We build orchard machinery to order, mostly for growers who buy one machine at a time. They can't find drivers for the spraying season, so we want a driverless robot that sprays fruit trees.

1. It sprays both sides of an alley between rows 4 to 5 m apart, on foliage from 0.6 to 3 m up. Growers must be able to direct the air and spray to suit their trees. Spray should reach the undersides of leaves, with little drift.
2. It carries 500 L and sprays it within 35 minutes. On level ground less than 1 L may stay in the tank.
3. It is battery-powered, draws 11.5 kW at work and works an hour per charge. It recharges within 8 hours from the grower's 60 A charger. The power supply stays at or below 60 V DC.
4. Fully loaded, it climbs a 20% grass slope at 2 km/h. On the level it reaches 4 km/h.
5. All four wheels stay on the ground over an 80 mm root. It clears stones 160 mm high, and turns from one alley into the next, 4 m away, without shunting.
6. Limits: 2.7 m long, 1.55 m wide with wheels straight, 3.3 m high at work under hail nets, 2.1 m through a shed door. Changing height needs no tools. Empty mass is at most 900 kg.
7. People may be nearby, standing or lying. It must follow ISO 18497, stop within 1 m from full speed, and have stop buttons within reach at front and rear.
8. A limb that catches the spraying gear with 1 kN must leave nothing bent.
9. It lives outdoors at 0 to 40 °C, in mud, dew and crop chemicals.
10. We need 30 a year, at a middle price.

We have a farm machinery maker's usual workshop for cutting, forming, machining, welding, painting and assembly. Regular suppliers do castings, forgings, plastics, rubber, gears, springs, plating, hydraulics and electronics.

# The design

**What one tankful asks for**

500 L in 35 minutes is 14.3 L/min. Sixteen nozzles at 1 L/min give 16 L/min and empty the tank in 31 minutes. A 28 L/min diaphragm pump leaves a surplus that stirs the tank.

The 11.5 kW divides into 8 kW for air, 2 for traction, 1 for the pump and 0.5 for controls. Two 7 kWh lithium iron phosphate packs last 14 / 11.5 = 1.2 hours. A battery for an eight-hour day would need 92 kWh, and at 65 kg per 7 kWh that is about 850 kg, nearly the whole mass limit. So the robot returns to charge.

At 51 V the current is about 225 A. This calls for thick cables, but the supply stays within 60 V.

**Moving air to 3 m and still passing the shed door**

One large fan at the back would be simplest. Its air would have to be turned and carried up to the crown through a duct that also folds. I choose eight small electric blowers in four tiers, 1,080 to 2,652 mm up, one to each side. Each tilts 30 degrees either way by hand and is held by a clamp screw. Each outlet forks to two nozzles.

With level outlets the machine is 2,841 mm high, so the mast must shorten. A telescope fails: the forks are 378 mm high and the tiers 572, 500 and 500 mm apart, so closing every gap gains only 438 mm and leaves 2.4 m. I hinge the mast at 1,500 mm, and three tiers lie forward over the tank. The folded height is 1,840 mm.

A 6,000 N screw actuator has its shortest lever, 128 mm, with the mast upright, which gives 768 N m. The folded mast needs an estimated 380 N m, at a longer lever. The screw locks itself and holds the mast on a padded stop at either end.

The fixed lower mast is S355 box tube, 80 x 80 x 4. The moving part is 6061 aluminium, 75 x 75 x 4, to spare the actuator. I design for 1.3 kN at a top outlet. At the foot, 1.3 kN x 2.15 m on a section modulus of 27,800 mm³ gives 101 MPa. At the hinge, where the pin's sleeve passes through the tube, a push to the rear puts 1.3 x 1.26 m on 23,100 mm³. That gives 71 MPa, and weld-softened 6061 yields at about 110.

**Blowers by the hundred**

Thirty machines need 240 blowers, the only quantity here that can justify injection moulds. The glass-filled nylon duct combines bell mouth, stator vanes, motor pod and bosses. The impeller sits directly on a sealed 850 W motor at 9,000 rpm. Its blades run from 37 to 80 mm radius, so their own pull at the root is 1,360 x 942² x (0.080² − 0.037²) / 2, or 3 MPa.

The forked outlets are hollow and curved, so they are rotationally moulded in HDPE. A ring electrode round each nozzle charges the spray, so that it is drawn to the backs of leaves. An earth strap trailing on the ground takes the charge off the machine.

**Grip, ruts and a tight headland**

Loaded mass is 1,273 kg, or 12.5 kN. A 20% slope takes 2.45 kN, and rolling on grass, at a tenth of the weight, another 1.25. The wheels give 4 x 292 N m / 0.288 m = 4.05 kN. One driven axle would give 2.0 kN and fail, so both have a 1.5 kW transaxle with a spring-applied brake.

Skid steering would tear the turf on every headland, so the front wheels steer. With at most half the weight in front, an effective friction of 0.3 and a lever of √(215²/8 + 148²) = 166 mm, turning the tyres at a standstill takes about 310 N m. The actuator gives 4,000 N x 93 mm = 370 N m at its worst lever.

Springs would let the tall mast sway. Instead the front axle rocks 5 degrees each way on a greased pin, which allows 1,096 x sin 5° = 95 mm between its wheels.

**A tank that empties and can grow**

The tank is rotationally moulded HDPE with an 8 mm wall. Welded stainless would resist the chemicals too, but it has long seams to make and clean. Grooves stiffen the ends and roof. Between level skids the floor falls 10 degrees toward a sump, where a 4 mm outlet flange on its 1.6 mm seal holds back π x 0.82² x 0.056 dm³, about 0.1 L.

Plastic this long grows by some 7 mm over 40 °C. Two keys beside the sump therefore locate it, both ends stay free, and two ratchet straps hold it down.

**Frame, skin and cable runs**

At 30 a year, laser cutting, folding and sawn tube need no tooling beyond jigs for drilling and welding. Two 60 x 80 x 4 rails carry cross tubes and bearers. The batteries hang between the axles, which keeps them low. The housing is folded DC01, with an aluminium hatch over the electronics.

Looms run under the deck between the rails. Mast cables and hoses climb the rear of the mast, with free loops at the hinge that straighten as it folds. Loops at each blower allow for its tilt.

**Stopping for people**

A safety laser scanner behind each bumper looks forward or back, dipped 5 degrees to find someone lying down. The front one's plane sinks to a lying person's 200 mm only 1.2 m out, and the rear one's 0.5 m out, so they miss anyone lying nearer. A second, lower scanner at each end must close these gaps before release. Sonars, sprung bumpers, a radio stop and three buttons open the same safety controller. It cuts the brake coils, motor torque and main contactor. On grass I count on a grip of 0.3, which the climb needs too, and which brakes the robot at 2.9 m/s². From 1.33 m/s, with 0.2 s of reaction, it needs 0.6 m on the level. The front field reaches 1.5 m.

Down a 20% slope gravity takes back 9.81 x 0.196 = 1.9 m/s² of that braking. Brakes of 3 N m give 2 m/s², and the robot would hardly slow. Each motor therefore has a brake of 6 N m. Together they hold 2 x 6 x 120 / 0.288 = 5.0 kN at the tyres, more than the 3.7 kN that these can grip.

From full speed the robot would still need 1.8 m there, because it also gains 0.4 m/s before the brakes bite. On a fall steeper than 5% the computer therefore drives at 1.8 km/h, and the safety controller, which has its own slope sensor, stops the robot at 2. The computer slows before the crest, which its recorded route shows. From 2 km/h down a 20% slope it needs 0.15 + 0.94² / (2 x 1.0) = 0.6 m, and from full speed down 5% it needs 0.7 m. With a grip of 0.25 the steep slope would take just over 1 m, so tests on wet grass must confirm the limit or lower it. The safety controller feels a fall only once the robot tips, so they must include stops just past a crest.

**Building it and keeping it running**

The chassis is welded and coated, then takes the axles, pump, batteries, fenders and wired equipment tray. The finished housing is lowered on, followed by bumpers, tank, mast, blowers and wheels.

Batteries slide out through side doors. The hatch exposes the electronics, nozzle tips unscrew from the front, and kingpins and axle pivot have grease nipples.

**Check against the brief**

- Coverage of rows and leaf undersides, and drift: to be tested in an orchard. Tilt of 30 degrees each way: met.
- 500 L in 35 minutes: met, 31. Residue under 1 L on the level: to be tested; the sump keeps about 0.1 L, and some more will cling to the level skids. On a 13 degree slope I estimate 12 to 21 L, so a tank should be finished on level ground.
- 11.5 kW for an hour: met by new packs, with 82% of a full charge; the supplier must state what is left at 0 °C and with age. Charging: met, 14 kWh at 3.06 kW takes 4.6 hours. 60 V: met by the packs, at 16 x 3.65 = 58.4 V when full; the chopper clamps at 60 itself, so its tolerance must lie below.
- Slope: not yet shown. The motors pull 4.05 kN up to 2.4 km/h, against 3.7 with a guessed drag; if rolling takes over 1.6 kN, the gearing must be lower. Grip on wet grass is to be tested. Level speed: met, 4.8 km/h.
- 80 mm root: met, 95. Stones of 160 mm: met if the loaded tyres squash by less than 26, which is to be measured: 186 under the kingpins' grease nipples; only the earth strap hangs lower.
- Turn into the next alley: 3.9 m by the inner wheel's angle, very close to 4, so to be tested on grass.
- Size: met, at 2,397 mm long and 1,383 wide. At full lock the front tyres span about 1.5 m. Working height is met at 3.0 m with the top outlets tilted up; folded height is met at about 1.85 m even with blowers tilted, and the actuator folds the mast without tools.
- Mass: met, 773 kg.
- Stop buttons: in reach, two 1,107 mm up in front and one 602 up behind. Loaded tyres sink the rear one below the 600 that ISO 13850 advises, so it must move up. Stopping distance: to be tested on wet grass; with a grip of 0.3 the sums give 0.6 m from full speed on the level, and 0.6 m from the limit of 2 km/h down a 20% slope. ISO 18497: open until the lower scanners are added, then to be tested. The bumpers have only 21 mm of travel, so they are a last guard at creeping speed, and only on the level. A stop from 0.08 m/s takes 17 of them, so the switch must trip within 4, or the creep be slowed. Down a 20% slope the robot would run on for 0.2 m even from a creep, so on a fall steeper than 5% it stands while anything is in its field.
- 1 kN limb: the mast tubes hold a push to the rear; a sideways push, the hinge with its actuator, the blower's sheet mounting and the plastic joints are to be tested.
- Weather and chemicals: to be tested. The spray board's box is only splash-proof and relies on the housing.
- Price: not costed. The blower moulds are the largest risk at 240 sets a year.

design.py (build123d, millimetres) builds the pieces and their assembly, and ends with product, the parts list, where each made piece names the folder of its shop programs. Its other words: bodies: what moves as one, the first standing still; joins: how the copies of a body hold; joints: a tree, each at 0 in the pose drawn; stops: copies that meet at the end of a range; loops: pins that close a linkage; couples: gears, screws, belts and cables; rolls: how it runs on the floor; springs: their two ends; cables: drawn only; order: each copy with the way it comes from, and how far; show: about six seconds of the product at work; along: threaded on before the wire is fixed; carries: the load of its use; yearly: how many are made in a year; spec: the ratings, loads, sizes and flows of such a product; drives: what moves each axis; tools: tool points with their payload; unit: two parts of one bought reducer or screw. Part 1 of 6:

FILE: design.py
"""Orchard spraying robot. x runs to the robot's left, y from the bumper's face to the rear, z up from the ground."""

import functools
import math
from bisect import bisect

from build123d import *

LENGTH, WIDTH, HEIGHT = 2397, 1383, 2841
SIDES = (1, -1)
CLEARANCE = {3: 3.4, 4: 4.5, 5: 5.5, 6: 6.6, 8: 9, 10: 11, 12: 13.5}
CLINCH_HOLE, STANDOFF_HOLE, RIVET_HOLE, RIVET_FLANGE = {4: 5.4, 5: 6.4, 6: 8.7}, 4.2, {4: 6, 6: 9, 8: 11}, 1.5  # for the nuts that give thin walls a thread
PITCH = {3: 0.5, 4: 0.7, 5: 0.8, 6: 1, 8: 1.25, 10: 1.5, 12: 1.75, 16: 2, 20: 2.5, 24: 2}

# Wheels: 23 inch traction tyres on 12 inch rims
WHEEL_R, TYRE_W, WHEEL_X, FRONT_Y, REAR_Y, LUGS = 288, 215, 548, 640, 1740, 15
BEAD_R, RIM_R, RIM_W = 152.4, 165, 203
WHEEL_PCD, WHEEL_BOLTS, WHEEL_PILOT = 114.3, 5, 66  # 5 x 114.3 wheel flange

# Hubs, measured outward from the face that their housing is bolted to
HUB_X, HUB_PILOT, HUB_PCD, HUB_FLANGE, HUB_END = 465, 90, 112, 12, 81
BEARING_BORE, BEARING_D, BEARING_W, BEARINGS_Z = 45, 75, 20, (5, 50)  # ISO 355 size 32009
SEAL_BORE, SEAL_W, SEALS_Z = 55, 8, (-6, 72)
HUB_FLOAT, HUB_SHIM = 0.05, 1  # the bearings' end float, and the shims that set it
WHEEL_FLANGE_Z, WHEEL_FACE_Z, HUB_NOSE_Z = 85, 99, 109
ACCESS_D, ACCESS_HOLES = 18, 2  # in the wheel flange, between its tapped holes: they pass the housing's screws and their driver
SPLINE_MINOR, SPLINE_MAJOR, SPLINE_W, SPLINE_Z = 26, 30, 6, 45  # ISO 14 spline 6 x 26 x 30
SPLINE_LEAD = 2  # the depth of the cone that leads the shaft into the hub's spline

# Axles, measured from the middle of the axle
AXLE_D, BANJO_R, BLOCK_X, BLOCK_W, YOKE_Z = 64, 80, 290, 62, 70
MOTOR_AT, PAD_Z, PAD_BOLT_Y, FRONT_PAD_X, PLATE = (-150, 60), 50, 52, 180, 12
KINGPIN_X, KINGPIN_SCREW_R, STEER_IN, STEER_OUT = 400, 19, 35, 27.5
ACKERMANN, TIE_ARM, PUSH_ARM, ANCHOR_Y = 18, 130, 200, 190
STEER_STROKE = (-93, 97)  # the actuator's own ends stop the steering, before the tie rod meets an axle foot
PIN_D, BUSH_D, BUSH_L, BUSH_FLANGE, SLEEVE_D, SLEEVE_L = 20, 25, 24, 2, 36, 95.5  # kingpins, mast hinge and bumper guides share these
BUSH = (BUSH_D, BUSH_L, 38)
THRUST_SHIM, KINGPIN_HEAD, FACING_T, FACING_HALF, FACING_R = 2, 6, 1, 22, 12
EAR_Z = YOKE_Z + BUSH_FLANGE + THRUST_SHIM - FACING_T
LINK_D, EYE_W, LINK_SHOULDER, LINK_COLLAR = 16, 21, 21.3, 5  # ISO 12240-4 rod ends
ROD_END_NECK, JAM_NUT, TIE_D, TIE_BORE, TIE_THREAD = 36, 8, 22, 14, 32
SWING_Z, SWING, BEAM, BEAM_L, STOP_T = 457, 5, 70, 640, 20  # the stops leave a tyre 20 mm to fender and rail at any lock
SWING_PIN_D, SWING_BUSH, SWING_SLEEVE_D, GREASE_BORE, NIPPLE_Y = 25, (32, 36, 44), 48, 28, 48  # the bush: outside, length, flange

# Chassis
RAIL_X, RAIL_Z, RAIL_W, RAIL_H, RAIL_Y, WALL = BLOCK_X, 540, 60, 80, (125, 2320), 4
CROSS_W, CROSS_H, BEARER = 100, 50, 40
RAIL_TOP, CROSS_TOP = RAIL_Z + RAIL_H, RAIL_Z + CROSS_H
BEARER_TOP, DECK_T, DECK_X, DECK_Y = RAIL_TOP + BEARER, 2, 399, (116, 1925)
DECK_Z = BEARER_TOP + DECK_T
BEARER_L, SHORT_BEARER_L, SHORT_BEARERS_Y = 1320, 760, (150, 725, 1905)
NOSE_BEARER_Y, REAR_BEARER_Y, STRIP_X, NOSE_STRIP_X, STRIP_PITCH, STRIP_T = 385, 1760, 617.5, 500, 45, 3
TRAY_SCREW_X, BULKHEAD_SCREW_X = 355, 120
STRAP_X = RIB_PITCH = 220  # each strap lies in one of the tank's grooves
STRAP_SCREWS_X = (STRAP_X - 35, STRAP_X + 35)
SLOT_Y, SLOT, BAY_SLOT, BAY_SLOT_Z, LOOM_Z = 550, (420, 60, 12), (450, 58, 10), 590, 605
BAY_Y, BAY_X, BAY_Z, BAY_T = (1030, 1410), 666, 215, 3
BAY_MID = sum(BAY_Y) / 2
BATTERY, BATTERY_X, BATTERY_FEET, SOCKET_X, SOCKET_Y, SOCKET_Z = (580, 330, 270), 350, (240, 130), 206, 45, 17
PUMP_TRAY_Y, PUMP_TRAY_Z, PUMP_X, EARTH_X, EARTH_Z, EARTH_T = (1865, 2055), 340, -90, -380, 275, 4
PUMP_Y, PUMP_FEET = sum(PUMP_TRAY_Y) / 2, (110, 50)
STRAINER_Y, STRAINER_FEET, STRAINER_FOOT, STRAINER_PORT = 2130, 54, 5, (-14, 20, -70)
SHELF_Y, SHELF_Z, VALVE_Y, VALVE_FEET = (2245, 2327), RAIL_TOP + RIVET_FLANGE + 3, 2283, 20
LIDAR, LIDAR_DROP, LIDAR_REACH, LIDAR_TILT, REAR_LIDAR, REAR_BUTTON_Z = 80, 210, 35, 5, (140, 2255), 602

# Housing
SKIN, NOSE_Y, NOSE_X, CHEEK_X, CHEEK_Y, BACK_Y = 1.5, 50, 388, 606, 150, 700
CHIN_Z, SILL_Z, KNEE_Z, ROOF_Z, ROOF_Y, SHOULDER_X = 350, 710, 1010, 1200, 275, 475
CHEEK_SLOPE = (CHEEK_Y - NOSE_Y) / (CHEEK_X - NOSE_X)
SHOULDER_Y = ROOF_Y + (SHOULDER_X - NOSE_X) * CHEEK_SLOPE
LAMP_X, LAMP_Z, BEZEL_D, LAMP_D, LAMP_SINK, LAMP_BACK, SONAR_Z = 313, 611, 122, 88, 22, 52, 516
BUTTON_X, BUTTON_Z, BUTTON_BEZEL_D, BUTTON_BEZEL_H, PANEL_HOLE = 465, 1107, 75, 8, 22.5  # IEC 60947-5-1 hole
HATCH_X, HATCH_T, HATCH_Z, BEAD_PITCH, BEAD_L, BEAD_W, BEAD_H = 385, 2, SILL_Z + 2, 100, 716, 2, 2
HANDLE_L, HANDLE_H, HANDLE_SCREW_X = 146, 21, 50
HATCH_PIVOT, HATCH_OPEN, RIB_X, RIB_T, JAMB_T = (360, 1170), 90, 371, 3, 3
JAMB_GAP = 2  # roof and hinges stand off each jamb on shims, which take up the scatter of the welded housing
FIT_X, TAPE = NOSE_X - JAMB_GAP, (6, 3)
HINGE_FIXED, HINGE_MOVING, ROOF_SCREWS_Y, CHEEK_SCREWS = (36, 60), (34, 58), (490, 650), (583, (340, 425))
SEAL, SEAL_SQUEEZE, VENT_Z, HOOD_X, HOOD_Z, HOOD_D = (10, 8), 1.5, 1080, 275, (1030, 1145), 14
FLOOR_Z, FLOOR_LAP, FLOOR_SEAL, FLOOR_ENTRY, FLOOR_ENTRY_Y, CLAMP_TURN = DECK_Z + 8, (376, 130, 318), 10, (96, 20, 6), 100, 60
BUMPER_L, BUMPER_H, BUMPER_D, BUMPER_Z, BUMPER_T = 1340, 65, 25, 428, 3
REAR_BUMPER_L = 1200  # it stands proud of the blowers by more than its travel
BUMPER_BOSS, BUMPER_TRAVEL, SPRING_D, SPRING_WIRE, SPRING_COILS, SPRING_FREE = 18, 21, 34, 3, 8, 120
SWITCH, SWITCH_Z, SWITCH_GAP = (34, 26, 16), 40, 1  # it sees the stop washer's rim, and stands out of range of the guide's sleeve
FENDER_X, FENDER_Y, FENDER_LIP_Z, FENDER_BEVEL, FLAP_RUN, FLAP_X, FLAP_Z = WIDTH / 2, (300, 1990), 603, 25, 110, 640, 372
DOOR_TOP, KNOB_Z, DOOR_SCREW_X, DOOR_SCREW_Y = 600, 578, BAY_X - 19, 175

# Sensor bridge
BRIDGE_X, BRIDGE_Y, BRIDGE_Z, BRIDGE_CORNER, POST_X, POST_Y, POST = 456, (500, 690), (1425, 1497), 50, 427, 650, (50, 70)
WINDOW, WINDOW_Z, DOME, BEACON_X, ROOF_UNITS_Y = (98, 24), 1464, (216, 170, 74), 352, 597
DOME_ROUND, DOME_DRAFT, BEACON_RIB = 16, 6, 225
POST_SCREW_Y, POST_PAD_T, GROMMET_D, CAP_SCREWS_X, DOME_SCREW_X, UNIT_SCREW = 22.5, 4, 20, (-330, 0, 330), 88, 35
AERIAL_AT, AERIAL_STUD = (-76, ROOF_UNITS_Y + 52, BRIDGE_Z[1]), 12

# Tank: the corners of half its section, with their radii
TANK_SECTION = [(555, 0, 30), (585, 38, 30), (585, 333, 60), (530, 456, 30), (440, 456, 8), (425, 487, 16), (372, 487, 8), (362, 532, 16)]
TANK_H, LID_D, LID_Y, LID_H = TANK_SECTION[-1][1], 213, 1655, 63
TANK_Y, TANK_WALL, TANK_EDGE, FILLER_D, FILLER_SCREW_R, PORT_D, PORT_L = (750, 1880), 8, 13, 160, 96, 24, 24
KEY_D, KEY_T, POCKET_H = 120, 20, 32
GROOVE, BAND_DEPTH, GROOVE_R, FLANK = (62, 45), 40, 16, 15  # width of floor and depth of the grooves in ends and roof, and their flanks' lean
RAMP_W, RAMP_FALL, RAMP_FOOT = 126, 10, 104  # the floor falls from both ends toward the sump, between level skids
STRAP_W, STRAP_LEAN, WEBBING, ANCHOR_T, ANCHOR_H, RATCHET_Z = 35, 8, 2, 3, 50, 300
GASKET_T, SEATED = 2, 1.6  # rubber is squeezed by a fifth
SUMP_Y, SUMP_D, SUMP_H, SUMP_PORT, DRAIN_L, AGITATOR_AT = 1265, 180, 40, 32, 36, (-RIB_PITCH / 2, 90)
ELBOW_NUT, ELBOW_DROP, ELBOW_L = 12, 28, 50

# Mast
MAST, LOWER_MAST, MAST_WALL, MAST_Y, MAST_TOP = 75, 80, 4, 2112.5, 2757
TIERS, AIM_X, AIM = (1080, 1652, 2152, 2652), 262, 30
HEAD_PIN, FOOT_PIN, GUSSET_Z, GUSSET_T = (1953, 2079), (1995, 1303), (1935, 2277), 5
FOLD_Z, FOLD, MAST_TAIL, LOWER_MAST_TOP, MAST_CHEEK_T, WELD_GROOVE = 1500, 86, 72, 1410, 8, 2.5
MAST_STOP, REST_REACH, PAD_T, PAD_SEATED, CHEEK_WEB, TAIL_PLUG_T = 25, 100, 3, 2.6, (26, 125, 4), 20
REST_Z, PLUG_WELD_D = FOLD_Z + REST_REACH - MAST_STOP / 2, 16  # where the folded mast lies on its stop
MAST_FOOT, MAST_BOLT, MAST_Z, FOOT_GUSSET = 200, 75, CROSS_TOP + 2 * PLATE, (95, 150, 6)
CLEVIS_D, HEAD_EYE, FOOT_EYE, ARM_BOLTS_Z, ARM_SLEEVE_D = 16, 34, 22, (-20, 75), 15
MANIFOLD, MANIFOLD_RISE, PASSAGE_X, PASSAGE_Y, BYPASS_Y = (74, 50, 120), 10, 24, 32, 12
PORT_THREAD, NOZZLE_PORTS_Z, BOX_SCREWS_Z, NUT_SINK = 15, (-36, -18), (8, 46), 17
PORT_PITCH, BOX_SLEEVE_D = {12: 1.5, 8: 1}, 10  # ISO 9974-1 ports M12 x 1.5 and M8 x 1, which seal on the milled face
JUNCTION, JUNCTION_Z, GLAND_H, CORE_X, BUS_Y = (60, 44, 96), 42, 5, 11, 15

# Blowers, measured from where the aim axis meets the fan's axis, x along the jet
BELL_R, BELL_X, THROAT_X, DUCT_R, DUCT_WALL, FLANGE_R, FLANGE_X = 135, -137, -92, 86, 3, 112, (105, 110)
BLOWER_Y, SPIGOT_END, MOUTH_X, MOUTH_Z, MOUTH_W, OUTLET_WALL = LENGTH - BUMPER_D - BELL_R, 128, 366, 108.5, 64, 3
NECK_X, NECK_R = FLANGE_X[1], 91.2  # stands 2.2 off the spigot, for the scatter of rotational moulding
OUTLET = [  # one branch: x, lowest, highest, half width, fullness of the section
    (NECK_X, -NECK_R, NECK_R, NECK_R, 2), (SPIGOT_END, -NECK_R, NECK_R, NECK_R, 2), (150, -74, 110, 84, 2), (180, -42, 132, 71, 2.1),
    (208, -2, 146, 58, 2.3), (226, 20, 152, 50, 2.5), (246, 30, 158, 42, 2.9), (272, 36, 165, 35, 3.5),
    (300, 37, 172, MOUTH_W / 2, 4), (333, 33, 180, MOUTH_W / 2, 4.3), (MOUTH_X, 28, HEIGHT - TIERS[-1], MOUTH_W / 2, 4.5)]
LIP_T, RING_T, RING_BORE, FLANGE_FLAT, FLANGE_SCREW_R, FLANGE_ANGLES = 2.8, 3, 189, -104, 101, (30, 66, 114, 158)  # the flat clears the carrier
OUTLET_CAP, NECK_CAP = 11, 15  # moulded on at each mouth and at the flange, and trimmed off
EAR_R, EAR_SINK, EAR_T, EAR_Y = 42, 17, 4, MOUTH_W / 2 + RIVET_FLANGE - 0.1
CARRIER_T, ARM_T, CARRIER_Z, ARM_Z, ARM_Y, STRIP_FRONT, PLATE_Y = 3, 4, (-85, 126), (-52, 105), -154, -179, -106
CARRIER_X, STRIP_SPAN, ARM_HOLE = (-68, 96), (-115, -37), (-172, 28, 78)
STRIP_HOLES = [(-78, 97), (-78, 50), (-63, 3), (-78, -43)]
CLAMP_R, CLAMP_ANGLE, PIVOT_HEAD, SHIM_T, CAGE_Z, CAGE_X = 86, 38, 50, 1, 112, (-72, 96)
CAGE_BACK, CAGE_SCREWS_X, CAGE_SCREW_Y, WEB_Y = 68, (-45, 84), 12, (20, 45)
POD_R, POD_X, FAN_MOTOR_R, FAN_MOTOR_L, FAN_SCREW_R, VANES = 37, (-42, -38), 30, 88, 21, 5
IMPELLER_X, IMPELLER_SEAT, BLADES, BLADE_T, BLADE_LEAD, TIP_GAP, FAN_SHAFT_D, FAN_FLAT = (-82, -48), 10, 7, 4, 300, 1.5, 10, 4.2
STATOR_R, TAIL_L, GUARD_GAP, DRAFT = 81.5, 52, 7, 0.6
GUARD_T, GUARD_SCREW_R, GUIDE_Y, HOSE_Z, PAD_Y, BOSS_Z = 3, 127, 122, 13, 90, 36
DRIVER_X, DRIVER_L, CHARGER_X, CHARGER_L, HOSE_IN_X, LEAD_IN = -25, 84, 48, 34, 82, (92, 28)
FAN_LEAD_D, MOTOR_LEAD_X, SOCKET_D, SOCKET_L = 10, 4, 19, 12
SINK, SINK_X, FINS, FIN_T, FIN_H = (30, 36, 10), -24, 7, 1.5, 20  # the driver's heat sink
ELECTRODE_D, ELECTRODE_BORE, ELECTRODE_X, SHROUD_BORE, LEAD_ANGLE, LEAD_D, CORE_HOLE, NOZZLE_SEAT, NOZZLE_TAIL = 51, 45, (18, 23), 40, 57, 3, 1.2, 3, 25

# Equipment tray and control box
TRAY_X, TRAY_Y, TRAY_Z, TRAY_T, TERMINAL_H, UNIT_FOOT = 332, (132, 690), 690, 3, 10, 5
BOX, BOX_Y, BOX_T, BOX_SCREW_X, ENTRY_Z, ENTRY = (240, 150, 78), 225, 2, 104, 50, (196, 22)
BOARD, BOARD_T, BOARD_R, BOARD_HOLES, BOARD_POST, PLUG_Y = (186, 110), 2.4, 3, (87, 49), 10, 36
PLUGS_X = {"supply": -82, "right lamp": -64, "right sonar": -48, "CAN": -30, "valves": 0, "level": 30, "beacon": 46, "left sonar": 63, "left lamp": 80}
UNITS = {  # what it is, grams, size, places on the tray, terminals, finish
    "Isolator": ("lockable battery isolator switch 60 V 350 A with sealed terminals, IP67", 550, (96, 60, 70), [(265, 190)], 3, "red plastic"),
    "Main fuse": ("fuse holder with ANL fuse 300 A and tap fuses 15 A and 80 A, 80 V, sealed terminals, IP67", 350, (110, 50, 45), [(-155, 650)], 4, "black plastic"),
    "Contactor": ("main contactor 80 V 400 A, coil 24 V, with precharge and sealed terminals, IP67", 650, (86, 66, 72), [(-40, 645)], 3, "black plastic"),
    "Distributor": ("fused power distributor 80 V 400 A with CAN hub, IP67", 2400, (300, 74, 50), [(170, 645)], 15, "dark grey plastic"),
    "Converter 24 V": ("DC converter 51 V to 24 V 600 W, limited to 25 A, IP67", 1900, (100, 100, 50), [(275, 545)], 3, "aluminium"),
    "Fuse block": ("fuse block 24 V with blade fuses 5 A, 7.5 A and 7.5 A, IP67", 150, (76, 50, 36), [(170, 262)], 4, "black plastic"),
    "Brake chopper": ("brake chopper that clamps at 60 V, with its resistor for 6 kW and 5 kJ, IP67", 1300, (100, 100, 60), [(-275, 547)], 1, "aluminium"),
    "Converter 12 V": ("DC converter 24 V to 12 V 120 W, IP67", 450, (100, 70, 32), [(265, 275)], 2, "aluminium"),
    "Traction controller": ("brushless motor controller 51 V 120 A with field weakening, safe torque off and CAN, IP67", 2600, (190, 150, 66), [(-225, 415), (225, 415)], 4, "aluminium"),
    "Computer": ("fanless navigation computer 12 V 60 W with inertial unit, IP67", 2700, (210, 120, 68), [(0, 420)], 12, "dark grey paint"),
    "Safety relay": ("two-channel safety controller 24 V with relay outputs, speed monitor, slope sensor and reset, IP67", 700, (190, 80, 45), [(-228, 235)], 20, "yellow plastic"),
    "Charge socket": ("charging socket 80 V 60 A with fuse, cap and drive interlock", 450, (110, 50, 45), [(-240, 162)], 3, "grey plastic"),
    "Radio": ("remote control receiver 12 V with radio stop and aerial socket, IP67", 400, (100, 70, 35), [(-275, 640)], 3, "black plastic")}
VALVES = {  # what it is, grams, height of its head, places on the shelf, finish
    "Regulator": ("motorised regulating valve 24 V 10 W with full-flow relief valve, 12 bar", 1300, 170, [-210], "dark grey plastic"),
    "Pressure filter": ("pressure filter 80 mesh 20 bar", 900, 190, [-150], "black plastic"),
    "Flow meter": ("flow meter 2 to 40 L/min, 24 V", 600, 130, [-90], "black plastic"),
    "Section valve": ("solenoid section valve 24 V 12 W 20 bar, normally shut", 850, 140, [-30, 30, 90, 150], "yellow plastic"),
    "Gauge": ("end module with gauge and pressure sensor 20 bar, 24 V", 600, 150, [210], "black plastic")}
VALVE_W, VALVE_D, VALVE_H, VALVE_BORE_Z, VALVE_TIE, VALVE_PORT = 60, 64, 76, 42, 22, (16, -20, 102)
O_RING, O_RING_GROOVE, TIE_BAR_L = (24, 3), (23, 31, 2.3), 505


# ---------------------------------------------------------------- features that the pieces share

X, Y, Z, ORIGIN = Vector(1, 0, 0), Vector(0, 1, 0), Vector(0, 0, 1), Vector(0, 0, 0)
ADD, CUT = Mode.ADD, Mode.SUBTRACT
STANDING = (Align.CENTER, Align.CENTER, Align.MIN)


def polar(r, degrees):
    return r * math.cos(math.radians(degrees)), r * math.sin(math.radians(degrees))


def ring(r, count, start=0, z=0):
    return [(*polar(r, start + k * 360 / count), z) for k in range(count)]


def four(x, y, z=0):
    return [(a * x, b * y, z) for a in SIDES for b in SIDES]


def facing(at, way, across=None):
    """The plane through at that looks along way."""
    way = Vector(way).normalized()
    across = Vector(across) if across is not None else Y if abs(way.X) > 0.9 else X
    return Plane(Vector(at), x_dir=(across - way * across.dot(way)).normalized(), z_dir=way)


def outline(corners):
    """A sketch through corners (u, v); a third number rounds that corner."""
    points, path = [Vector(*c[:2]) for c in corners], []
    for k, (p, c) in enumerate(zip(points, corners)):
        back, on = ((q - p).normalized() for q in (points[k - 1], points[(k + 1) % len(points)]))
        r, half = c[2] if len(c) > 2 else 0, math.radians(back.get_angle(on) / 2)
        path.append((p + back * (r / math.tan(half)), p + (back + on).normalized() * (r / math.sin(half) - r), p + on * (r / math.tan(half))) if r else (p,))
    with BuildSketch() as sketch:
        with BuildLine():
            for corner, following in zip(path, path[1:] + path[:1]):
                if len(corner) == 3:
                    ThreePointArc(*corner)
                Line(corner[-1], following[0])
        make_face()
    return sketch.sketch


def symmetric(half):
    return [*half, *[(-c[0], *c[1:]) for c in reversed(half) if c[0]]]


def prism(plane, corners, depth, mode=ADD):
    extrude(plane * outline(corners), amount=depth, dir=plane.z_dir, mode=mode)


def pad(plane, length, width, depth, r=0, spots=((0, 0),), mode=ADD):
    """Rectangles with corner radius r, or slots if r is half their width, extruded from a plane."""
    with BuildSketch(plane) as sketch:
        with Locations(*spots):
            SlotOverall(length, width) if 2 * r == width else RectangleRounded(length, width, r) if r else Rectangle(length, width)
    extrude(sketch.sketch, amount=depth, dir=plane.z_dir, mode=mode)


def block(xs, ys, zs, mode=ADD):
    with Locations((sum(xs) / 2, sum(ys) / 2, sum(zs) / 2)):
        Box(abs(xs[1] - xs[0]), abs(ys[1] - ys[0]), abs(zs[1] - zs[0]), mode=mode)


def bosses(spots, way, d, length, mode=ADD):
    with Locations(*[facing(spot, way).location for spot in spots]):
        Cylinder(d / 2, length, align=STANDING, mode=mode)


def holes(spots, way, d, depth):
    bosses(spots, way, d, depth, CUT)


def turned(profile, plane=Plane.XY, mode=ADD):
    """A body of revolution about the plane's normal through corners (diameter, z); a third number chamfers that corner."""
    points, corners = [Vector(c[0] / 2, c[1]) for c in profile], []
    for k, (p, c) in enumerate(zip(points, profile)):
        near = [points[k - 1], points[(k + 1) % len(points)]]
        corners += [tuple(p + (q - p).normalized() * c[2])[:2] for q in near] if len(c) > 2 else [(p.X, p.Y)]
    revolve(plane * (Plane.XZ * outline(corners)), Axis(plane.origin, plane.z_dir), mode=mode)


def hexagon(flats, z0, z1, mode=ADD):
    prism(Plane.XY.offset(z0), [c[:2] for c in ring(flats / math.sqrt(3), 6)], z1 - z0, mode)


def box_tube(plane, width, height, wall, length):
    """EN 10219 hollow section, centred on the plane."""
    start = plane.offset(-length / 2)
    pad(start, width, height, length, 2 * wall)
    pad(start, width - 2 * wall, height - 2 * wall, length, wall, mode=CUT)


def normal_of(face):
    return sum(((a - face[0]).cross(b - face[0]) for a, b in zip(face[1:], face[2:])), ORIGIN).normalized()


def edges_of(face):
    """Each edge of a flat face: its ends, and the way out of the face."""
    normal = normal_of(face)
    return [(a, b, (b - a).cross(normal).normalized()) for a, b in zip(face, face[1:] + face[:1])]


def common_edge(one, other):
    for i, (a, b, _) in enumerate(edges_of(one)):
        along = (b - a).normalized()
        for j, (c, d, _) in enumerate(edges_of(other)):
            ends = sorted((p - a).dot(along) for p in (c, d))
            if all((p - a).cross(along).length < 0.01 for p in (c, d)) and min(ends[1], (b - a).length) - max(ends[0], 0) > 1:
                return i, j


def set_back(face, backs):
    """For each edge of a face, its ends once every edge has moved in by its amount."""
    edges = edges_of(face)

    def corner(k, side):
        (_, p, m), (_, _, n), a, b = edges[k - 1], edges[k % len(edges)], backs[k - 1], backs[k % len(edges)]
        c = m.dot(n)
        return p - m * (a, b)[side] if c > 0.999 else p - (m * (a - b * c) + n * (b - a * c)) / (1 - c * c)
    return [(corner(k, 1), corner(k + 1, 0)) for k in range(len(edges))]


def sheet(t, inward, *faces, r=None, meets=()):
    """A folded sheet of thickness t from the corners (x, y, z, radius) of its faces; the metal lies inward of the first.
    Each further face is a flange on an edge of an earlier one, with a bend of inside radius r.
    Other edges that two faces share, or share with the faces in meets, are set back for a corner weld."""
    r, radii = r or t, [[c[3] if len(tuple(c)) > 3 else 0 for c in map(tuple, f)] for f in faces]
    faces, meets = ([[Vector(*tuple(c)[:3]) for c in f] for f in group] for group in (faces, meets))
    backs, bends = [[0] * len(f) for f in faces], []
    metal = [normal_of(faces[0]) * math.copysign(1, normal_of(faces[0]).dot(inward))]
    for k, face in enumerate(faces):
        for j, other in enumerate(faces[:k] + meets):
            if pair := common_edge(other, face):
                out, on = edges_of(other)[pair[0]][2], -edges_of(face)[pair[1]][2]
                angle = out.get_angle(on)
                lean = math.tan(math.radians(angle / 2))
                if len(metal) == k:
                    axis, outside = out.cross(on).normalized(), on.dot(metal[j]) > 0
                    metal.append(metal[j].rotate(Axis(ORIGIN, axis), angle))
                    backs[j][pair[0]] = backs[k][pair[1]] = (r + t * outside) * lean
                    bends.append((j, k, pair, axis, angle, r + t if outside else -r))
                elif j < k:
                    backs[j][pair[0]] = backs[k][pair[1]] = t * lean + 0.15
                else:
                    backs[k][pair[1]] = t * lean + 0.02
    rims, solids = [set_back(f, b) for f, b in zip(faces, backs)], []
    for rim, way, rounds in zip(rims, metal, radii):
        plane, corners = facing(rim[0][0], way, rim[0][1] - rim[0][0]), []
        for k, (a, b) in enumerate(rim):
            corners.append((*tuple(plane.to_local_coords(a))[:2], rounds[k]))
            if (b - rim[(k + 1) % len(rim)][0]).length > 0.01:
                corners.append(tuple(plane.to_local_coords(b))[:2])
        solids.append(Solid.extrude((plane * outline(corners)).face(), way * t))
    for j, k, (i, n), axis, angle, centre in bends:
        a, b = rims[j][i]
        along, ends = (b - a).normalized(), sorted((p - a).dot((b - a).normalized()) for p in rims[k][n])
        relief = [t / 2 * any(p == j and e[0] == (i + step) % len(rims[j]) or c == j and e[1] == (i + step) % len(rims[j]) for p, c, e, *_ in bends) for step in (-1, 1)]
        p, q = a + along * max(ends[0], relief[0]), a + along * min(ends[1], (b - a).length - relief[1])
        root = Face(Wire.make_polygon([p, q, q + metal[j] * t, p + metal[j] * t]))
        solids.append(Solid.revolve(root, angle, Axis(p + metal[j] * centre, axis)))
    add(solids[0].fuse(*solids[1:], tol=1e-4))


def at_x(x, corners):
    return [(x, *c) for c in corners]


def at_y(y, corners):
    return [(c[0], y, *c[1:]) for c in corners]


def at_z(z, corners):
    return [(c[0], c[1], z, *c[2:]) for c in corners]


def span(us, vs):
    return [(us[0], vs[0]), (us[1], vs[0]), (us[1], vs[1]), (us[0], vs[1])]


def strips(xs, path):
    """The faces of a section that runs along x through the points (y, z) of path."""
    return [[(xs[0], *a), (xs[1], *a), (xs[1], *b), (xs[0], *b)] for a, b in zip(path, path[1:])]


def mirrored(piece):
    with BuildPart() as part:
        mirror(piece, Plane.YZ)
    return part.part


def plain_ring(bore, d, length, edge=0.3):
    with BuildPart() as part:
        turned([(bore, 0, edge), (d, 0, edge), (d, length, edge), (bore, length, edge)])
    return part.part


# ---------------------------------------------------------------- standard fasteners

CAP_HEADS = {4: (7, 3), 5: (8.5, 4), 6: (10, 5), 8: (13, 6), 10: (16, 8)}
BUTTON_HEADS = {4: (7.6, 2.2, 2.5), 5: (9.5, 2.75, 3), 6: (10.5, 3.3, 4), 8: (14, 4.4, 5)}
FLATS = {6: 10, 8: 13, 10: 16, 12: 18, 16: 24, 20: 30}


def shank(d, length):
    return [(0, -length), (d, -length, min(0.6, 0.12 * d)), (d, 0)]


def make_cap_screw(d, length):
    head, key = CAP_HEADS[d]
    with BuildPart() as part:
        turned([*shank(d, length), (head, 0), (head, d, d / 10), (0, d)])
        hexagon(key, 0.45 * d, d, CUT)
    return part.part


def make_button_screw(d, length):
    head, high, key = BUTTON_HEADS[d]
    with BuildPart() as part:
        turned([*shank(d, length), (head, 0), (head, 0.15 * high), (0.85 * head, 0.55 * high), (1.25 * key, high), (0, high)])
        hexagon(key, 0.4 * high, high, CUT)
    return part.part


def make_bolt(d, length):
    with BuildPart() as part:
        turned([*shank(d, length), (0, 0)])
        hexagon(FLATS[d], 0, {10: 6.4, 12: 7.5}[d])
    return part.part


def make_pan_screw(d, length):
    with BuildPart() as part:
        turned([*shank(d, length), (5.6, 0), (5.6, 1.1), (3.2, 2.4), (0, 2.4)])
    return part.part


def make_tapping_screw(d, length):
    head, high = 1.9 * d, 0.83 * d
    with BuildPart() as part:
        turned([(0, -length), (0.2 * d, -length), (d, 0.8 * d - length), (d, 0), (head, 0), (head, 0.58 * high), (0.65 * head, high), (0, high)])
    return part.part


def make_set_screw(d, length):
    with BuildPart() as part:
        turned([*shank(d, length), (0, 0)])
        hexagon(d / 2, -0.39 * length, 0, CUT)
    return part.part


def make_lock_nut(d):
    high, over = {6: (5.2, 7), 8: (6.8, 9.2), 12: (10.8, 14.4), 16: (14.8, 19.6), 20: (18, 24)}[d]
    with BuildPart() as part:
        hexagon(FLATS[d], 0, high)
        turned([(0, high), (0.94 * FLATS[d], high), (0.8 * FLATS[d], over), (0, over)])
        holes([ORIGIN], Z, d, over)
    return part.part


def make_thin_nut(d):
    with BuildPart() as part:
        hexagon(FLATS[d], 0, d / 2)
        holes([ORIGIN], Z, d, d / 2)
    return part.part


def make_washer(d):
    bore, outside, thick = {6: (6.4, 12, 1.6), 8: (8.4, 16, 1.6), 12: (13, 24, 2.5), 20: (21, 37, 3)}[d]
    with BuildPart() as part:
        turned(span((bore, outside), (0, thick)))
    return part.part


def make_clinch_nut(d):
    body, high = {4: (7.9, 2), 5: (8.7, 2), 6: (11, 4)}[d]
    with BuildPart() as part:
        turned([(d, -0.9), (CLINCH_HOLE[d], -0.9), (CLINCH_HOLE[d], 0), (body, 0), (body, high), (d, high)])
    return part.part


RIVET_THREAD = {4: (5, 11), 6: (6, 13), 8: (7, 15.5)}


def make_rivet_nut(d):
    hole, (start, end) = RIVET_HOLE[d], RIVET_THREAD[d]
    with BuildPart() as part:
        turned([(d, -end), (hole, -end, 0.5), (hole, 0), (hole + 4, 0), (hole + 4, RIVET_FLANGE), (d + 0.4, RIVET_FLANGE), (d + 0.4, -start), (d, -start)])
    return part.part


def make_stud(d, length):
    with BuildPart() as part:
        turned([(0, 0), (d, 0), (d, length, 0.6), (0, length)])
    return part.part


def make_threaded_rod(d, length):
    with BuildPart() as part:
        turned([*shank(d, length), (0, 0)])
    return part.part


def make_o_ring(bore, cord):
    with BuildPart() as part:
        Torus((bore + cord) / 2, cord / 2)
    return part.part


def make_grease_nipple():
    with BuildPart() as part:
        turned([*shank(6, 5), (6, 3), (4.5, 6), (6.5, 8), (6.5, 9), (4.5, 10.5), (0, 10.5)])
        hexagon(7, 0, 3)
    return part.part


def make_standoff(d, length):
    with BuildPart() as part:
        turned(span((d, STANDOFF_HOLE), (0, length)))
    return part.part


# ---------------------------------------------------------------- chassis

RAIL_L, CROSS_L = RAIL_Y[1] - RAIL_Y[0], 2 * RAIL_X - RAIL_W
POST_Z = BUMPER_Z - 40
PEDESTAL_L, LEG_L = RAIL_Z - WHEEL_R - PAD_Z - PLATE, SWING_Z - BEAM / 2 - WHEEL_R - PAD_Z - PLATE
LONG_BEARERS_Y = (NOSE_BEARER_Y, REAR_BEARER_Y, BAY_Y[0] + BAY_T + BEARER / 2, BAY_Y[1] - BAY_T - BEARER / 2)
TRAY_SCREWS = [(s * TRAY_SCREW_X, y, DECK_Z + TRAY_T) for s in SIDES for y in (SHORT_BEARERS_Y[0], NOSE_BEARER_Y)]
SHELF_SCREWS_Y = (VALVE_Y - 22, VALVE_Y + 22)
STRAP_SCREWS = [(s * x, y) for s in SIDES for x in STRAP_SCREWS_X for y in SHORT_BEARERS_Y[1:]]
DECK_NUTS = [c[:2] for c in TRAY_SCREWS] + STRAP_SCREWS + [(s * BULKHEAD_SCREW_X, SHORT_BEARERS_Y[1]) for s in SIDES]
STRAINER_NUTS = [(RAIL_X + RAIL_W / 2, STRAINER_Y + s * STRAINER_FEET, RAIL_Z + RAIL_H / 2) for s in SIDES]
FENDER_STRIPS, STRIP_ENDS = [(NOSE_STRIP_X, NOSE_BEARER_Y), (STRIP_X, REAR_BEARER_Y)], (-STRIP_PITCH / 2, STRIP_PITCH / 2)
FENDER_NUTS = [(x + end, y) for x, y in FENDER_STRIPS for end in STRIP_ENDS]
FENDER_STUDS = [(STRIP_X + end, SHORT_BEARERS_Y[1]) for end in STRIP_ENDS]  # no bearer crosses over the swinging wheel, so there the fender hangs from the bulkhead


def make_rail():
    with BuildPart() as part:
        box_tube(Plane.XZ, RAIL_W, RAIL_H, WALL, RAIL_L)
        holes([(0, y - sum(RAIL_Y) / 2, RAIL_H / 2) for y in SHELF_SCREWS_Y], -Z, RIVET_HOLE[6], WALL)
        holes([(RAIL_W / 2, y - sum(RAIL_Y) / 2, 0) for _, y, _ in STRAINER_NUTS], -X, RIVET_HOLE[6], WALL)
    return part.part


def make_cross_tube():
    with BuildPart() as part:
        box_tube(Plane.YZ, CROSS_W, CROSS_H, WALL, CROSS_L)
        holes([(0, 0, -CROSS_H / 2)], Z, 8.5, 5)  # vent and drain
    return part.part


def bearer(length, nuts):
    """nuts gives, for each size of rivet nut, its distances from the middle."""
    with BuildPart() as part:
        box_tube(Plane.YZ, BEARER, BEARER, WALL, length)
        for d, xs in nuts.items():
            holes([(s * x, 0, BEARER / 2) for s in SIDES for x in xs], -Z, RIVET_HOLE[d], 5)
    return part.part


def make_long_bearer():
    return bearer(BEARER_L, {8: [TRAY_SCREW_X], 6: [x for x, _ in FENDER_NUTS]})


def make_short_bearer():
    return bearer(SHORT_BEARER_L, {8: [*STRAP_SCREWS_X, TRAY_SCREW_X, BULKHEAD_SCREW_X]})


def make_bumper_post():
    with BuildPart() as part:
        box_tube(Plane.XY, RAIL_W, RAIL_H, WALL, RAIL_Z - POST_Z)
        z = BUMPER_Z - (RAIL_Z + POST_Z) / 2
        holes([(0, -RAIL_H / 2, z)], Y, SLEEVE_D, RAIL_H)
        holes([(s * 10, RAIL_H / 2, z + SWITCH_Z) for s in SIDES], -Y, 4, WALL)
    return part.part


def make_pedestal():
    with BuildPart() as part:
        box_tube(Plane.XY, RAIL_W, RAIL_H, WALL, PEDESTAL_L)
        holes([(0, RAIL_H / 2, 20 - PEDESTAL_L / 2)], -Y, 8.5, 4)  # vent and drain
    return part.part


def make_axle_foot():
    with BuildPart() as part:
        pad(Plane.XY, 80, 140, PLATE, 10)
        holes([(0, s * PAD_BOLT_Y, 0) for s in SIDES], Z, 12, PLATE)
    return part.part


def make_pivot_plate():
    """Its origin lies on the axis of the axle's swing."""
    top = CROSS_TOP - 14 - SWING_Z
    with BuildPart() as part:
        prism(Plane.XY, symmetric([(26, -32, 16), (75, RAIL_Z - SWING_Z, 10), (75, top, 4)]), PLATE)
        holes([ORIGIN], Z, SWING_PIN_D, PLATE)
    return part.part


def make_swing_stop():
    with BuildPart() as part:
        pad(Plane.XY, RAIL_W - 10, 80, STOP_T, 4)
    return part.part


def make_mast_base():
    with BuildPart() as part:
        pad(Plane.XY, MAST_FOOT, MAST_FOOT, PLATE, 12)
        holes(four(MAST_BOLT, MAST_BOLT), Z, 12, PLATE)
        pad(facing(ORIGIN, Z, Y), CROSS_W + 40, 16, PLATE, 8, mode=CUT)  # leads the mast's drain past the cross tube
    return part.part


def make_pivot_sleeve():
    return plain_ring(BUSH_D, SLEEVE_D - 0.1, SLEEVE_L, 0.6)


def make_deck():
    with BuildPart() as part:
        prism(Plane.XY, [(*c, 6) for c in span((-DECK_X, DECK_X), DECK_Y)], DECK_T)
        pad(Plane.XY, *SLOT[:2], DECK_T, SLOT[2], spots=[(0, SLOT_Y)], mode=CUT)
        holes([(0, SUMP_Y, 0)], Z, SUMP_D + 24, DECK_T)
        holes(at_z(0, DECK_NUTS), Z, RIVET_HOLE[8] + 5, DECK_T)
    return part.part


def make_tank_key():
    """Stands in a pocket beside the sump, so that the tank can't slide on a slope or under braking, and both its ends are free to grow."""
    with BuildPart() as part:
        turned(span((KEY_D / 2, KEY_D), (0, KEY_T)))
    return part.part


def edge_guard(long, wide, r, t, leads=None):
    """A rubber frame that snaps into a slot in sheet of thickness t; with leads (x, y, d), a membrane that closes round them."""
    with BuildPart() as part:
        pad(Plane.XY.offset(-t), long, wide, t, r)
        pad(Plane.XY, long + 8, wide + 8, 3, r + 4)
        pad(Plane.XY.offset(-t - 2), long + 1.4, wide + 1.4, 2, r + 0.7)
        pad(Plane.XY.offset(-t - 2), long - 4, wide - 4, t + (2 if leads else 5), r - 2, mode=CUT)
        for x, y, d in leads or ():
            holes([(x, y, 0)], Z, d + 0.2, 3)
    return part.part


def make_deck_grommet():
    """Keeps the wheels' mud and the mist out of the housing."""
    stretches = [(a, b, cable["d"]) for cable in cables for (_, a, _), (_, b, _) in zip(cable["through"], cable["through"][1:])]
    return edge_guard(*SLOT, DECK_T, [(a[0], a[1] - SLOT_Y, d) for a, b, d in stretches if a[2] > DECK_Z > b[2] and abs(a[1] - SLOT_Y) < SLOT[1] / 2])


def make_tray_grommet():
    return edge_guard(*SLOT, TRAY_T)


def make_bay_grommet():
    return edge_guard(*BAY_SLOT, BAY_T)


def make_bay_wall():
    """The rails pass through its notches, and the looms through the slot between them."""
    inner, outer, low, top = RAIL_X - RAIL_W / 2 - 0.5, RAIL_X + RAIL_W / 2 + 0.5, RAIL_Z - 0.5 - BAY_Z, BEARER_TOP - 12 - BAY_Z
    with BuildPart() as part:
        prism(Plane.XY, symmetric([(BAY_X, 6, 2), (BAY_X, top, 2), (outer, top, 2), (outer, low, 2), (inner, low, 2), (inner, top, 2)]), BAY_T)
        pad(Plane.XY, *BAY_SLOT[:2], BAY_T, BAY_SLOT[2], spots=[(0, BAY_SLOT_Z - BAY_Z)], mode=CUT)
        holes([(EARTH_X, EARTH_Z - BAY_Z, 0)], Z, RIVET_HOLE[6], BAY_T)
    return part.part


def make_earth_strap():
    """Trails on the ground, and takes away the charge that the spray leaves on the machine; its origin lies on its screw."""
    with BuildPart() as part:
        prism(Plane.YZ.offset(-12.5), [(0, 15), (0, -EARTH_Z, 80), (150, -EARTH_Z), (150, EARTH_T - EARTH_Z), (EARTH_T, EARTH_T - EARTH_Z, 80 - EARTH_T), (EARTH_T, 15)], 25)
        holes([ORIGIN], Y, CLEARANCE[6], EARTH_T)
    return part.part


def make_bay_floor():
    half = (BAY_Y[1] - BAY_Y[0]) / 2 - BAY_T
    floor, front, back = strips((-BAY_X, BAY_X), [(-half, 0), (half, 0)]) + strips((-BAY_X, BAY_X), [(-half, 0), (-half, 35)]) + strips((-BAY_X, BAY_X), [(half, 0), (half, 35)])
    with BuildPart() as part:
        sheet(BAY_T, Z, floor, front, back)
        holes([(s * BATTERY_X + x, y, 0) for s in SIDES for x, y, _ in four(*BATTERY_FEET)], Z, CLEARANCE[8], BAY_T)
        holes(four(DOOR_SCREW_X, DOOR_SCREW_Y), Z, CLINCH_HOLE[6], BAY_T)
        holes([(0, s * 100, 0) for s in SIDES], Z, 20, BAY_T)  # drains
    return part.part


def make_door_bar():
    with BuildPart() as part:
        pad(Plane.XY, BAY_Y[1] - BAY_Y[0] - 2 * BAY_T, 30, 8)
        holes([ORIGIN], Z, 8, 8)
    return part.part


def make_pump_tray():
    half, ys, top = CROSS_L / 2, [y - PUMP_Y for y in PUMP_TRAY_Y], RAIL_Z + 45 - PUMP_TRAY_Z
    with BuildPart() as part:
        sheet(3, Z, at_z(0, span((-half, half), ys)), *[at_x(s * half, span(ys, (0, top))) for s in SIDES])
        holes([(PUMP_X + x, y, 0) for x, y, _ in four(*PUMP_FEET)], Z, CLEARANCE[8], 3)
    return part.part


# ---------------------------------------------------------------- axles, steering and wheels

def spline_outline(play):
    """Six straight teeth; play comes off the shaft."""
    half, corners = SPLINE_W / 2 - play, []
    root, tip = (math.sqrt((d / 2 - play) ** 2 - half ** 2) for d in (SPLINE_MINOR, SPLINE_MAJOR))
    for k in range(6):
        tooth = [(root, -half), (tip, -half), (tip, half), (root, half), *[polar(SPLINE_MINOR / 2 - play, a) for a in (24, 36)]]
        corners += [tuple(Vector(*c).rotate(Axis.Z, 60 * k))[:2] for c in tooth]
    return corners


def wheel_end():
    """The collar, spline and thread at the end of every drive shaft"""
    turned([(0, -11), (SEAL_BORE, -11), (SEAL_BORE, BEARINGS_Z[0], 1), (25.5, BEARINGS_Z[0]), (25.5, HUB_NOSE_Z - 2), (20, HUB_NOSE_Z - 2), (20, HUB_NOSE_Z + 30, 1.5), (0, HUB_NOSE_Z + 30)])
    prism(Plane.XY.offset(SPLINE_Z), spline_outline(0.04), HUB_NOSE_Z - 2 - SPLINE_Z)


def axle_case(tube_x, pads_x):
    """Differential, reduction gearbox, tubes and mounting pads of either transaxle."""
    turned([(0, -tube_x), (AXLE_D, -tube_x), (AXLE_D, -80), (2 * BANJO_R - 50, -64), (2 * BANJO_R, -16), (2 * BANJO_R, 16), (2 * BANJO_R - 50, 64), (AXLE_D, 80), (AXLE_D, tube_x), (0, tube_x)], Plane.YZ)
    with BuildSketch(Plane.YZ.offset(-40)) as gearbox:
        SlotCenterPoint((MOTOR_AT[0] / 2, MOTOR_AT[1] / 2), MOTOR_AT, 128)
    extrude(gearbox.sketch, 80)
    for s in SIDES:
        block((s * pads_x - 30, s * pads_x + 30), (-34, 34), (0, PAD_Z))
        pad(Plane.XY.offset(PAD_Z - 14), BLOCK_W, 136, 14, 10, spots=[(s * pads_x, 0)])
    holes(four(pads_x, PAD_BOLT_Y, PAD_Z), -Z, CLEARANCE[12], 14)


def make_front_axle_case():
    with BuildPart() as part:
        axle_case(BLOCK_X, FRONT_PAD_X)
        pad(Plane.XY.offset(-YOKE_Z), BLOCK_W, 72, 2 * YOKE_Z, 6, spots=[(s * BLOCK_X, 0) for s in SIDES])
        for z in (-YOKE_Z + 0.05, YOKE_Z - 25.05):
            pad(Plane.XY.offset(z), KINGPIN_X - BLOCK_X + 54, 54, 25, 27, spots=[(s * (KINGPIN_X + BLOCK_X) / 2, 0) for s in SIDES])
        holes([(s * KINGPIN_X, 0, -YOKE_Z) for s in SIDES], Z, BUSH_D, 2 * YOKE_Z)
        for s in SIDES:
            holes([(s * 30, 0, 0)], X * s, 28.1, BLOCK_X + 10)
    return part.part


def make_rear_axle_case():
    with BuildPart() as part:
        axle_case(HUB_X - 30, RAIL_X)
        for s in SIDES:
            end = facing((s * HUB_X, 0, 0), X * s)
            turned([(0, -44), (AXLE_D + 2, -44), (100, -26), (100, -14), (136, -14), (136, 0), (0, 0)], end)
            turned([(0, 30 - HUB_X), (28.1, 30 - HUB_X), (28.1, -12), (HUB_PILOT, -12), (HUB_PILOT, 0), (0, 0)], end, CUT)
            holes([end.from_local_coords(c) for c in ring(HUB_PCD / 2, 4, 45)], X * -s, 10, 14)
    return part.part


def make_traction_motor():
    """Its origin lies on the gearbox's face"""
    with BuildPart() as part:
        turned([(0, 0), (124, 0), (124, 14), (112, 14), (112, 156), (124, 156), (124, 170, 2), (0, 170)], Plane.YZ)
        for k in range(9):
            prism(facing((14, 0, 0), X, (0, *polar(1, 20 * k))), span((-62, 62), (-2, 2)), 142)
        block((45, 125), (-30, 30), (50, 80))
        bosses([(66, 0, 80), (104, 0, 80)], Z, 22, 10)
    return part.part

def make_traction_brake():
    with BuildPart() as part:
        turned([(0, 0), (116, 0), (116, 42, 4), (70, 42), (70, 54, 3), (0, 54)], Plane.YZ)
        block((18, 26), (-6, 6), (50, 96))  # hand release
    return part.part


def make_front_half_shaft():
    """Its ball is the inner race of the constant-velocity joint, and lies on the kingpin's axis."""
    with BuildPart() as part:
        Sphere(22, rotation=(0, 0, 0))
        bosses([ORIGIN], -Z, 28, KINGPIN_X - 30.05)
    return part.part


def make_stub_shaft():
    centre = KINGPIN_X - HUB_X
    with BuildPart() as part:
        wheel_end()
        turned([(0, centre - 3), (66, centre - 3, 2), (66, centre + 24), (SEAL_BORE, centre + 36), (SEAL_BORE, -11), (0, -11)])
        with Locations((0, 0, centre)):
            Sphere(22.05, mode=CUT)
    return part.part


def make_rear_half_shaft():
    with BuildPart() as part:
        wheel_end()
        bosses([(0, 0, -11)], -Z, 28, HUB_X - 41.05)
    return part.part


def make_hub_housing():
    a, b, seat = BEARINGS_Z[0] + BEARING_W, BEARINGS_Z[1] - HUB_FLOAT, BEARING_D - 0.04
    with BuildPart() as part:
        turned([(seat, -10, 1), (HUB_PILOT - 0.2, -10, 1), (HUB_PILOT - 0.2, 0), (136, 0, 1), (136, HUB_FLANGE, 1), (92, HUB_FLANGE), (92, HUB_END, 1),
                (seat, HUB_END, 1), (seat, b), (68, b), (68, a), (seat, a)])
        holes(ring(HUB_PCD / 2, 4, 45), Z, CLEARANCE[10], HUB_FLANGE)
    return part.part


def make_hub():
    start, seat = BEARINGS_Z[0] + 1, BEARINGS_Z[1] + BEARING_W
    with BuildPart() as part:
        turned([(32, start, 1), (BEARING_BORE + 0.02, start, 1), (BEARING_BORE + 0.02, seat), (SEAL_BORE, seat, 1), (SEAL_BORE, WHEEL_FLANGE_Z), (144, WHEEL_FLANGE_Z, 1), (144, WHEEL_FACE_Z, 1),
                (WHEEL_PILOT - 0.2, WHEEL_FACE_Z), (WHEEL_PILOT - 0.2, HUB_NOSE_Z, 1), (25, HUB_NOSE_Z), (25, SPLINE_Z + SPLINE_LEAD), (32, SPLINE_Z)])
        prism(Plane.XY.offset(SPLINE_Z), spline_outline(0), HUB_NOSE_Z - SPLINE_Z, CUT)
        holes(ring(WHEEL_PCD / 2, WHEEL_BOLTS, 90, WHEEL_FLANGE_Z), Z, 12, WHEEL_FACE_Z - WHEEL_FLANGE_Z)
        holes(ring(HUB_PCD / 2, 4, 45, WHEEL_FLANGE_Z)[:ACCESS_HOLES], Z, ACCESS_D, WHEEL_FACE_Z - WHEEL_FLANGE_Z)
    return part.part


def make_bearing_spacer():
    return plain_ring(BEARING_BORE + 0.2, 54, BEARINGS_Z[1] - BEARINGS_Z[0] - BEARING_W - HUB_SHIM, 0.5)


def make_bearing_shim():
    """Made up to 0.8 to 2 for each pair of pressed bearings, so that the nut clamps cones and spacer solid and leaves the float."""
    return shim_pack(BEARING_BORE, 55, HUB_SHIM)


def make_bearing_cup():
    """Its thick edge lies at z = 0."""
    with BuildPart() as part:
        turned([(62.05, 0), (BEARING_D, 0, 1), (BEARING_D, 15.5, 0.5), (70.05, 15.5)])
    return part.part


def make_bearing_cone():
    with BuildPart() as part:
        turned([(BEARING_BORE, 0, 0.5), (62, 0), (70, 15.5), (60, 17), (58, BEARING_W), (BEARING_BORE, BEARING_W, 1)])
    return part.part


def make_hub_seal():
    with BuildPart() as part:
        turned([(BEARING_D, 0, 0.5), (BEARING_D, SEAL_W), (71, SEAL_W), (71, 2), (59, 2), (59, 6), (SEAL_BORE, 6), (SEAL_BORE, 4.5), (57, 0)])
    return part.part


def make_rim():
    half, disc = RIM_W / 2, HUB_X + WHEEL_FACE_Z - WHEEL_X
    outer = [(2 * RIM_R, half + 4), (2 * RIM_R, half), (2 * BEAD_R, half), (2 * BEAD_R, half - 30), (272, half - 60)]
    inner = [(264, half - 59), (2 * BEAD_R - 8, half - 29), (2 * BEAD_R - 8, half + 4)]
    with BuildPart() as part:
        turned([*outer, *[(d, -z) for d, z in reversed(outer)], *[(d, -z) for d, z in reversed(inner)], *inner])
        turned([(WHEEL_PILOT, disc), (156, disc), (220, disc + 16), (268, disc + 18), (268, disc + 23), (218, disc + 21), (154, disc + 5), (WHEEL_PILOT, disc + 5)])
        holes(ring(WHEEL_PCD / 2, WHEEL_BOLTS, 90, disc), Z, CLEARANCE[12], 5)
    return part.part


def make_tyre():
    half, bead = TYRE_W / 2, RIM_W / 2
    with BuildPart() as lug:
        tread = [(WHEEL_R, 28), (WHEEL_R - 7, 70), (WHEEL_R - 20, half), (228, half + 1), (222, half - 7), (243, half - 12), (262, 28)]
        revolve(Plane.XZ * outline([*tread, (262, -28), (WHEEL_R, -28)]), Axis.Z)
        prism(Plane.YZ, [(10, -16), (28, -8), (-28, 70), (-44, half + 2), (-70, half + 2), (-52, 66)], WHEEL_R + 5, Mode.INTERSECT)
    with BuildPart() as part:
        side = [(269, 34), (253, half - 3, 20), (205, half + 0.4, 100), (RIM_R + 1, bead), (BEAD_R, bead), (BEAD_R, bead - 16), (205, half - 11), (240, half - 19), (254, 34)]
        revolve(Plane.XZ * outline([*side, *[(c[0], -c[1], *c[2:]) for c in reversed(side)]]), Axis.Z)
        other = lug.part.mirror(Plane.XY).rotate(Axis.Z, 180 / LUGS)
        add([one.rotate(Axis.Z, (k + 0.1) * 360 / LUGS, transform=True) for one in (lug.part, other) for k in range(LUGS)])
    return part.part


def make_swing_beam():
    with BuildPart() as part:
        box_tube(Plane.YZ, BEAM, BEAM, WALL, BEAM_L)
        holes([(0, -BEAM / 2, 0)], Y, SWING_SLEEVE_D, BEAM)
    return part.part


def make_beam_leg():
    with BuildPart() as part:
        box_tube(Plane.XY, BEAM, BEAM, WALL, LEG_L)
        holes([(0, -BEAM / 2, 15 - LEG_L / 2)], Y, 8.5, 5)  # vent and drain
    return part.part


def make_anchor_plate():
    """Its origin lies on the pin of the steering actuator, and its fork is welded to three sides of the beam's leg."""
    leg, tips = BEAM / 2 - ANCHOR_Y, -20 - ANCHOR_Y
    with BuildPart() as part:
        prism(Plane.XY, symmetric([(BEAM / 2 + 0.05, leg), (BEAM / 2 + 0.05, tips), (55, tips, 8), (55, leg, 40), (24, -40, 100), (22, 22, 20)]), PLATE)
        holes([ORIGIN], Z, LINK_D, PLATE)
    return part.part


def arm_point(r):
    """On the left steering arm, from its kingpin."""
    return polar(r, 90 + ACKERMANN)


def make_knuckle_web():
    with BuildPart() as part:
        prism(Plane.XY, symmetric([(50, -EAR_Z), (60, -EAR_Z + 14, 20), (60, EAR_Z - 14, 20), (50, EAR_Z)]), PLATE)
        holes([ORIGIN], Z, HUB_PILOT, PLATE)
        holes(ring(HUB_PCD / 2, 4, 45), Z, 10, PLATE)
    return part.part


def kingpin_seat():
    holes([ORIGIN], Z, PIN_D, PLATE)
    holes([(0, s * KINGPIN_SCREW_R, 0) for s in SIDES], Z, 6, PLATE)


def thrust_face(z, out):
    """Milled after welding, with the side of one cutter, so that ear and arm are parallel; a pack of shims then sets the end float."""
    pad(facing((FACING_HALF, 0, z + out * (FACING_R - FACING_T)), -X), 2 * (FACING_HALF + FACING_R), 2 * FACING_R, 3 * FACING_HALF, FACING_R, mode=CUT)


def make_knuckle_ear(faced=True):
    web = HUB_X - KINGPIN_X
    with BuildPart() as part:
        prism(Plane.XY, [(web, -50), (web, 50), (web - PLATE - 8, 50, 10), (-30, 30, 22), (-30, -30, 22), (web - PLATE - 8, -50, 10)], PLATE)
        kingpin_seat()
        if faced:
            thrust_face(PLATE, 1)
    return part.part
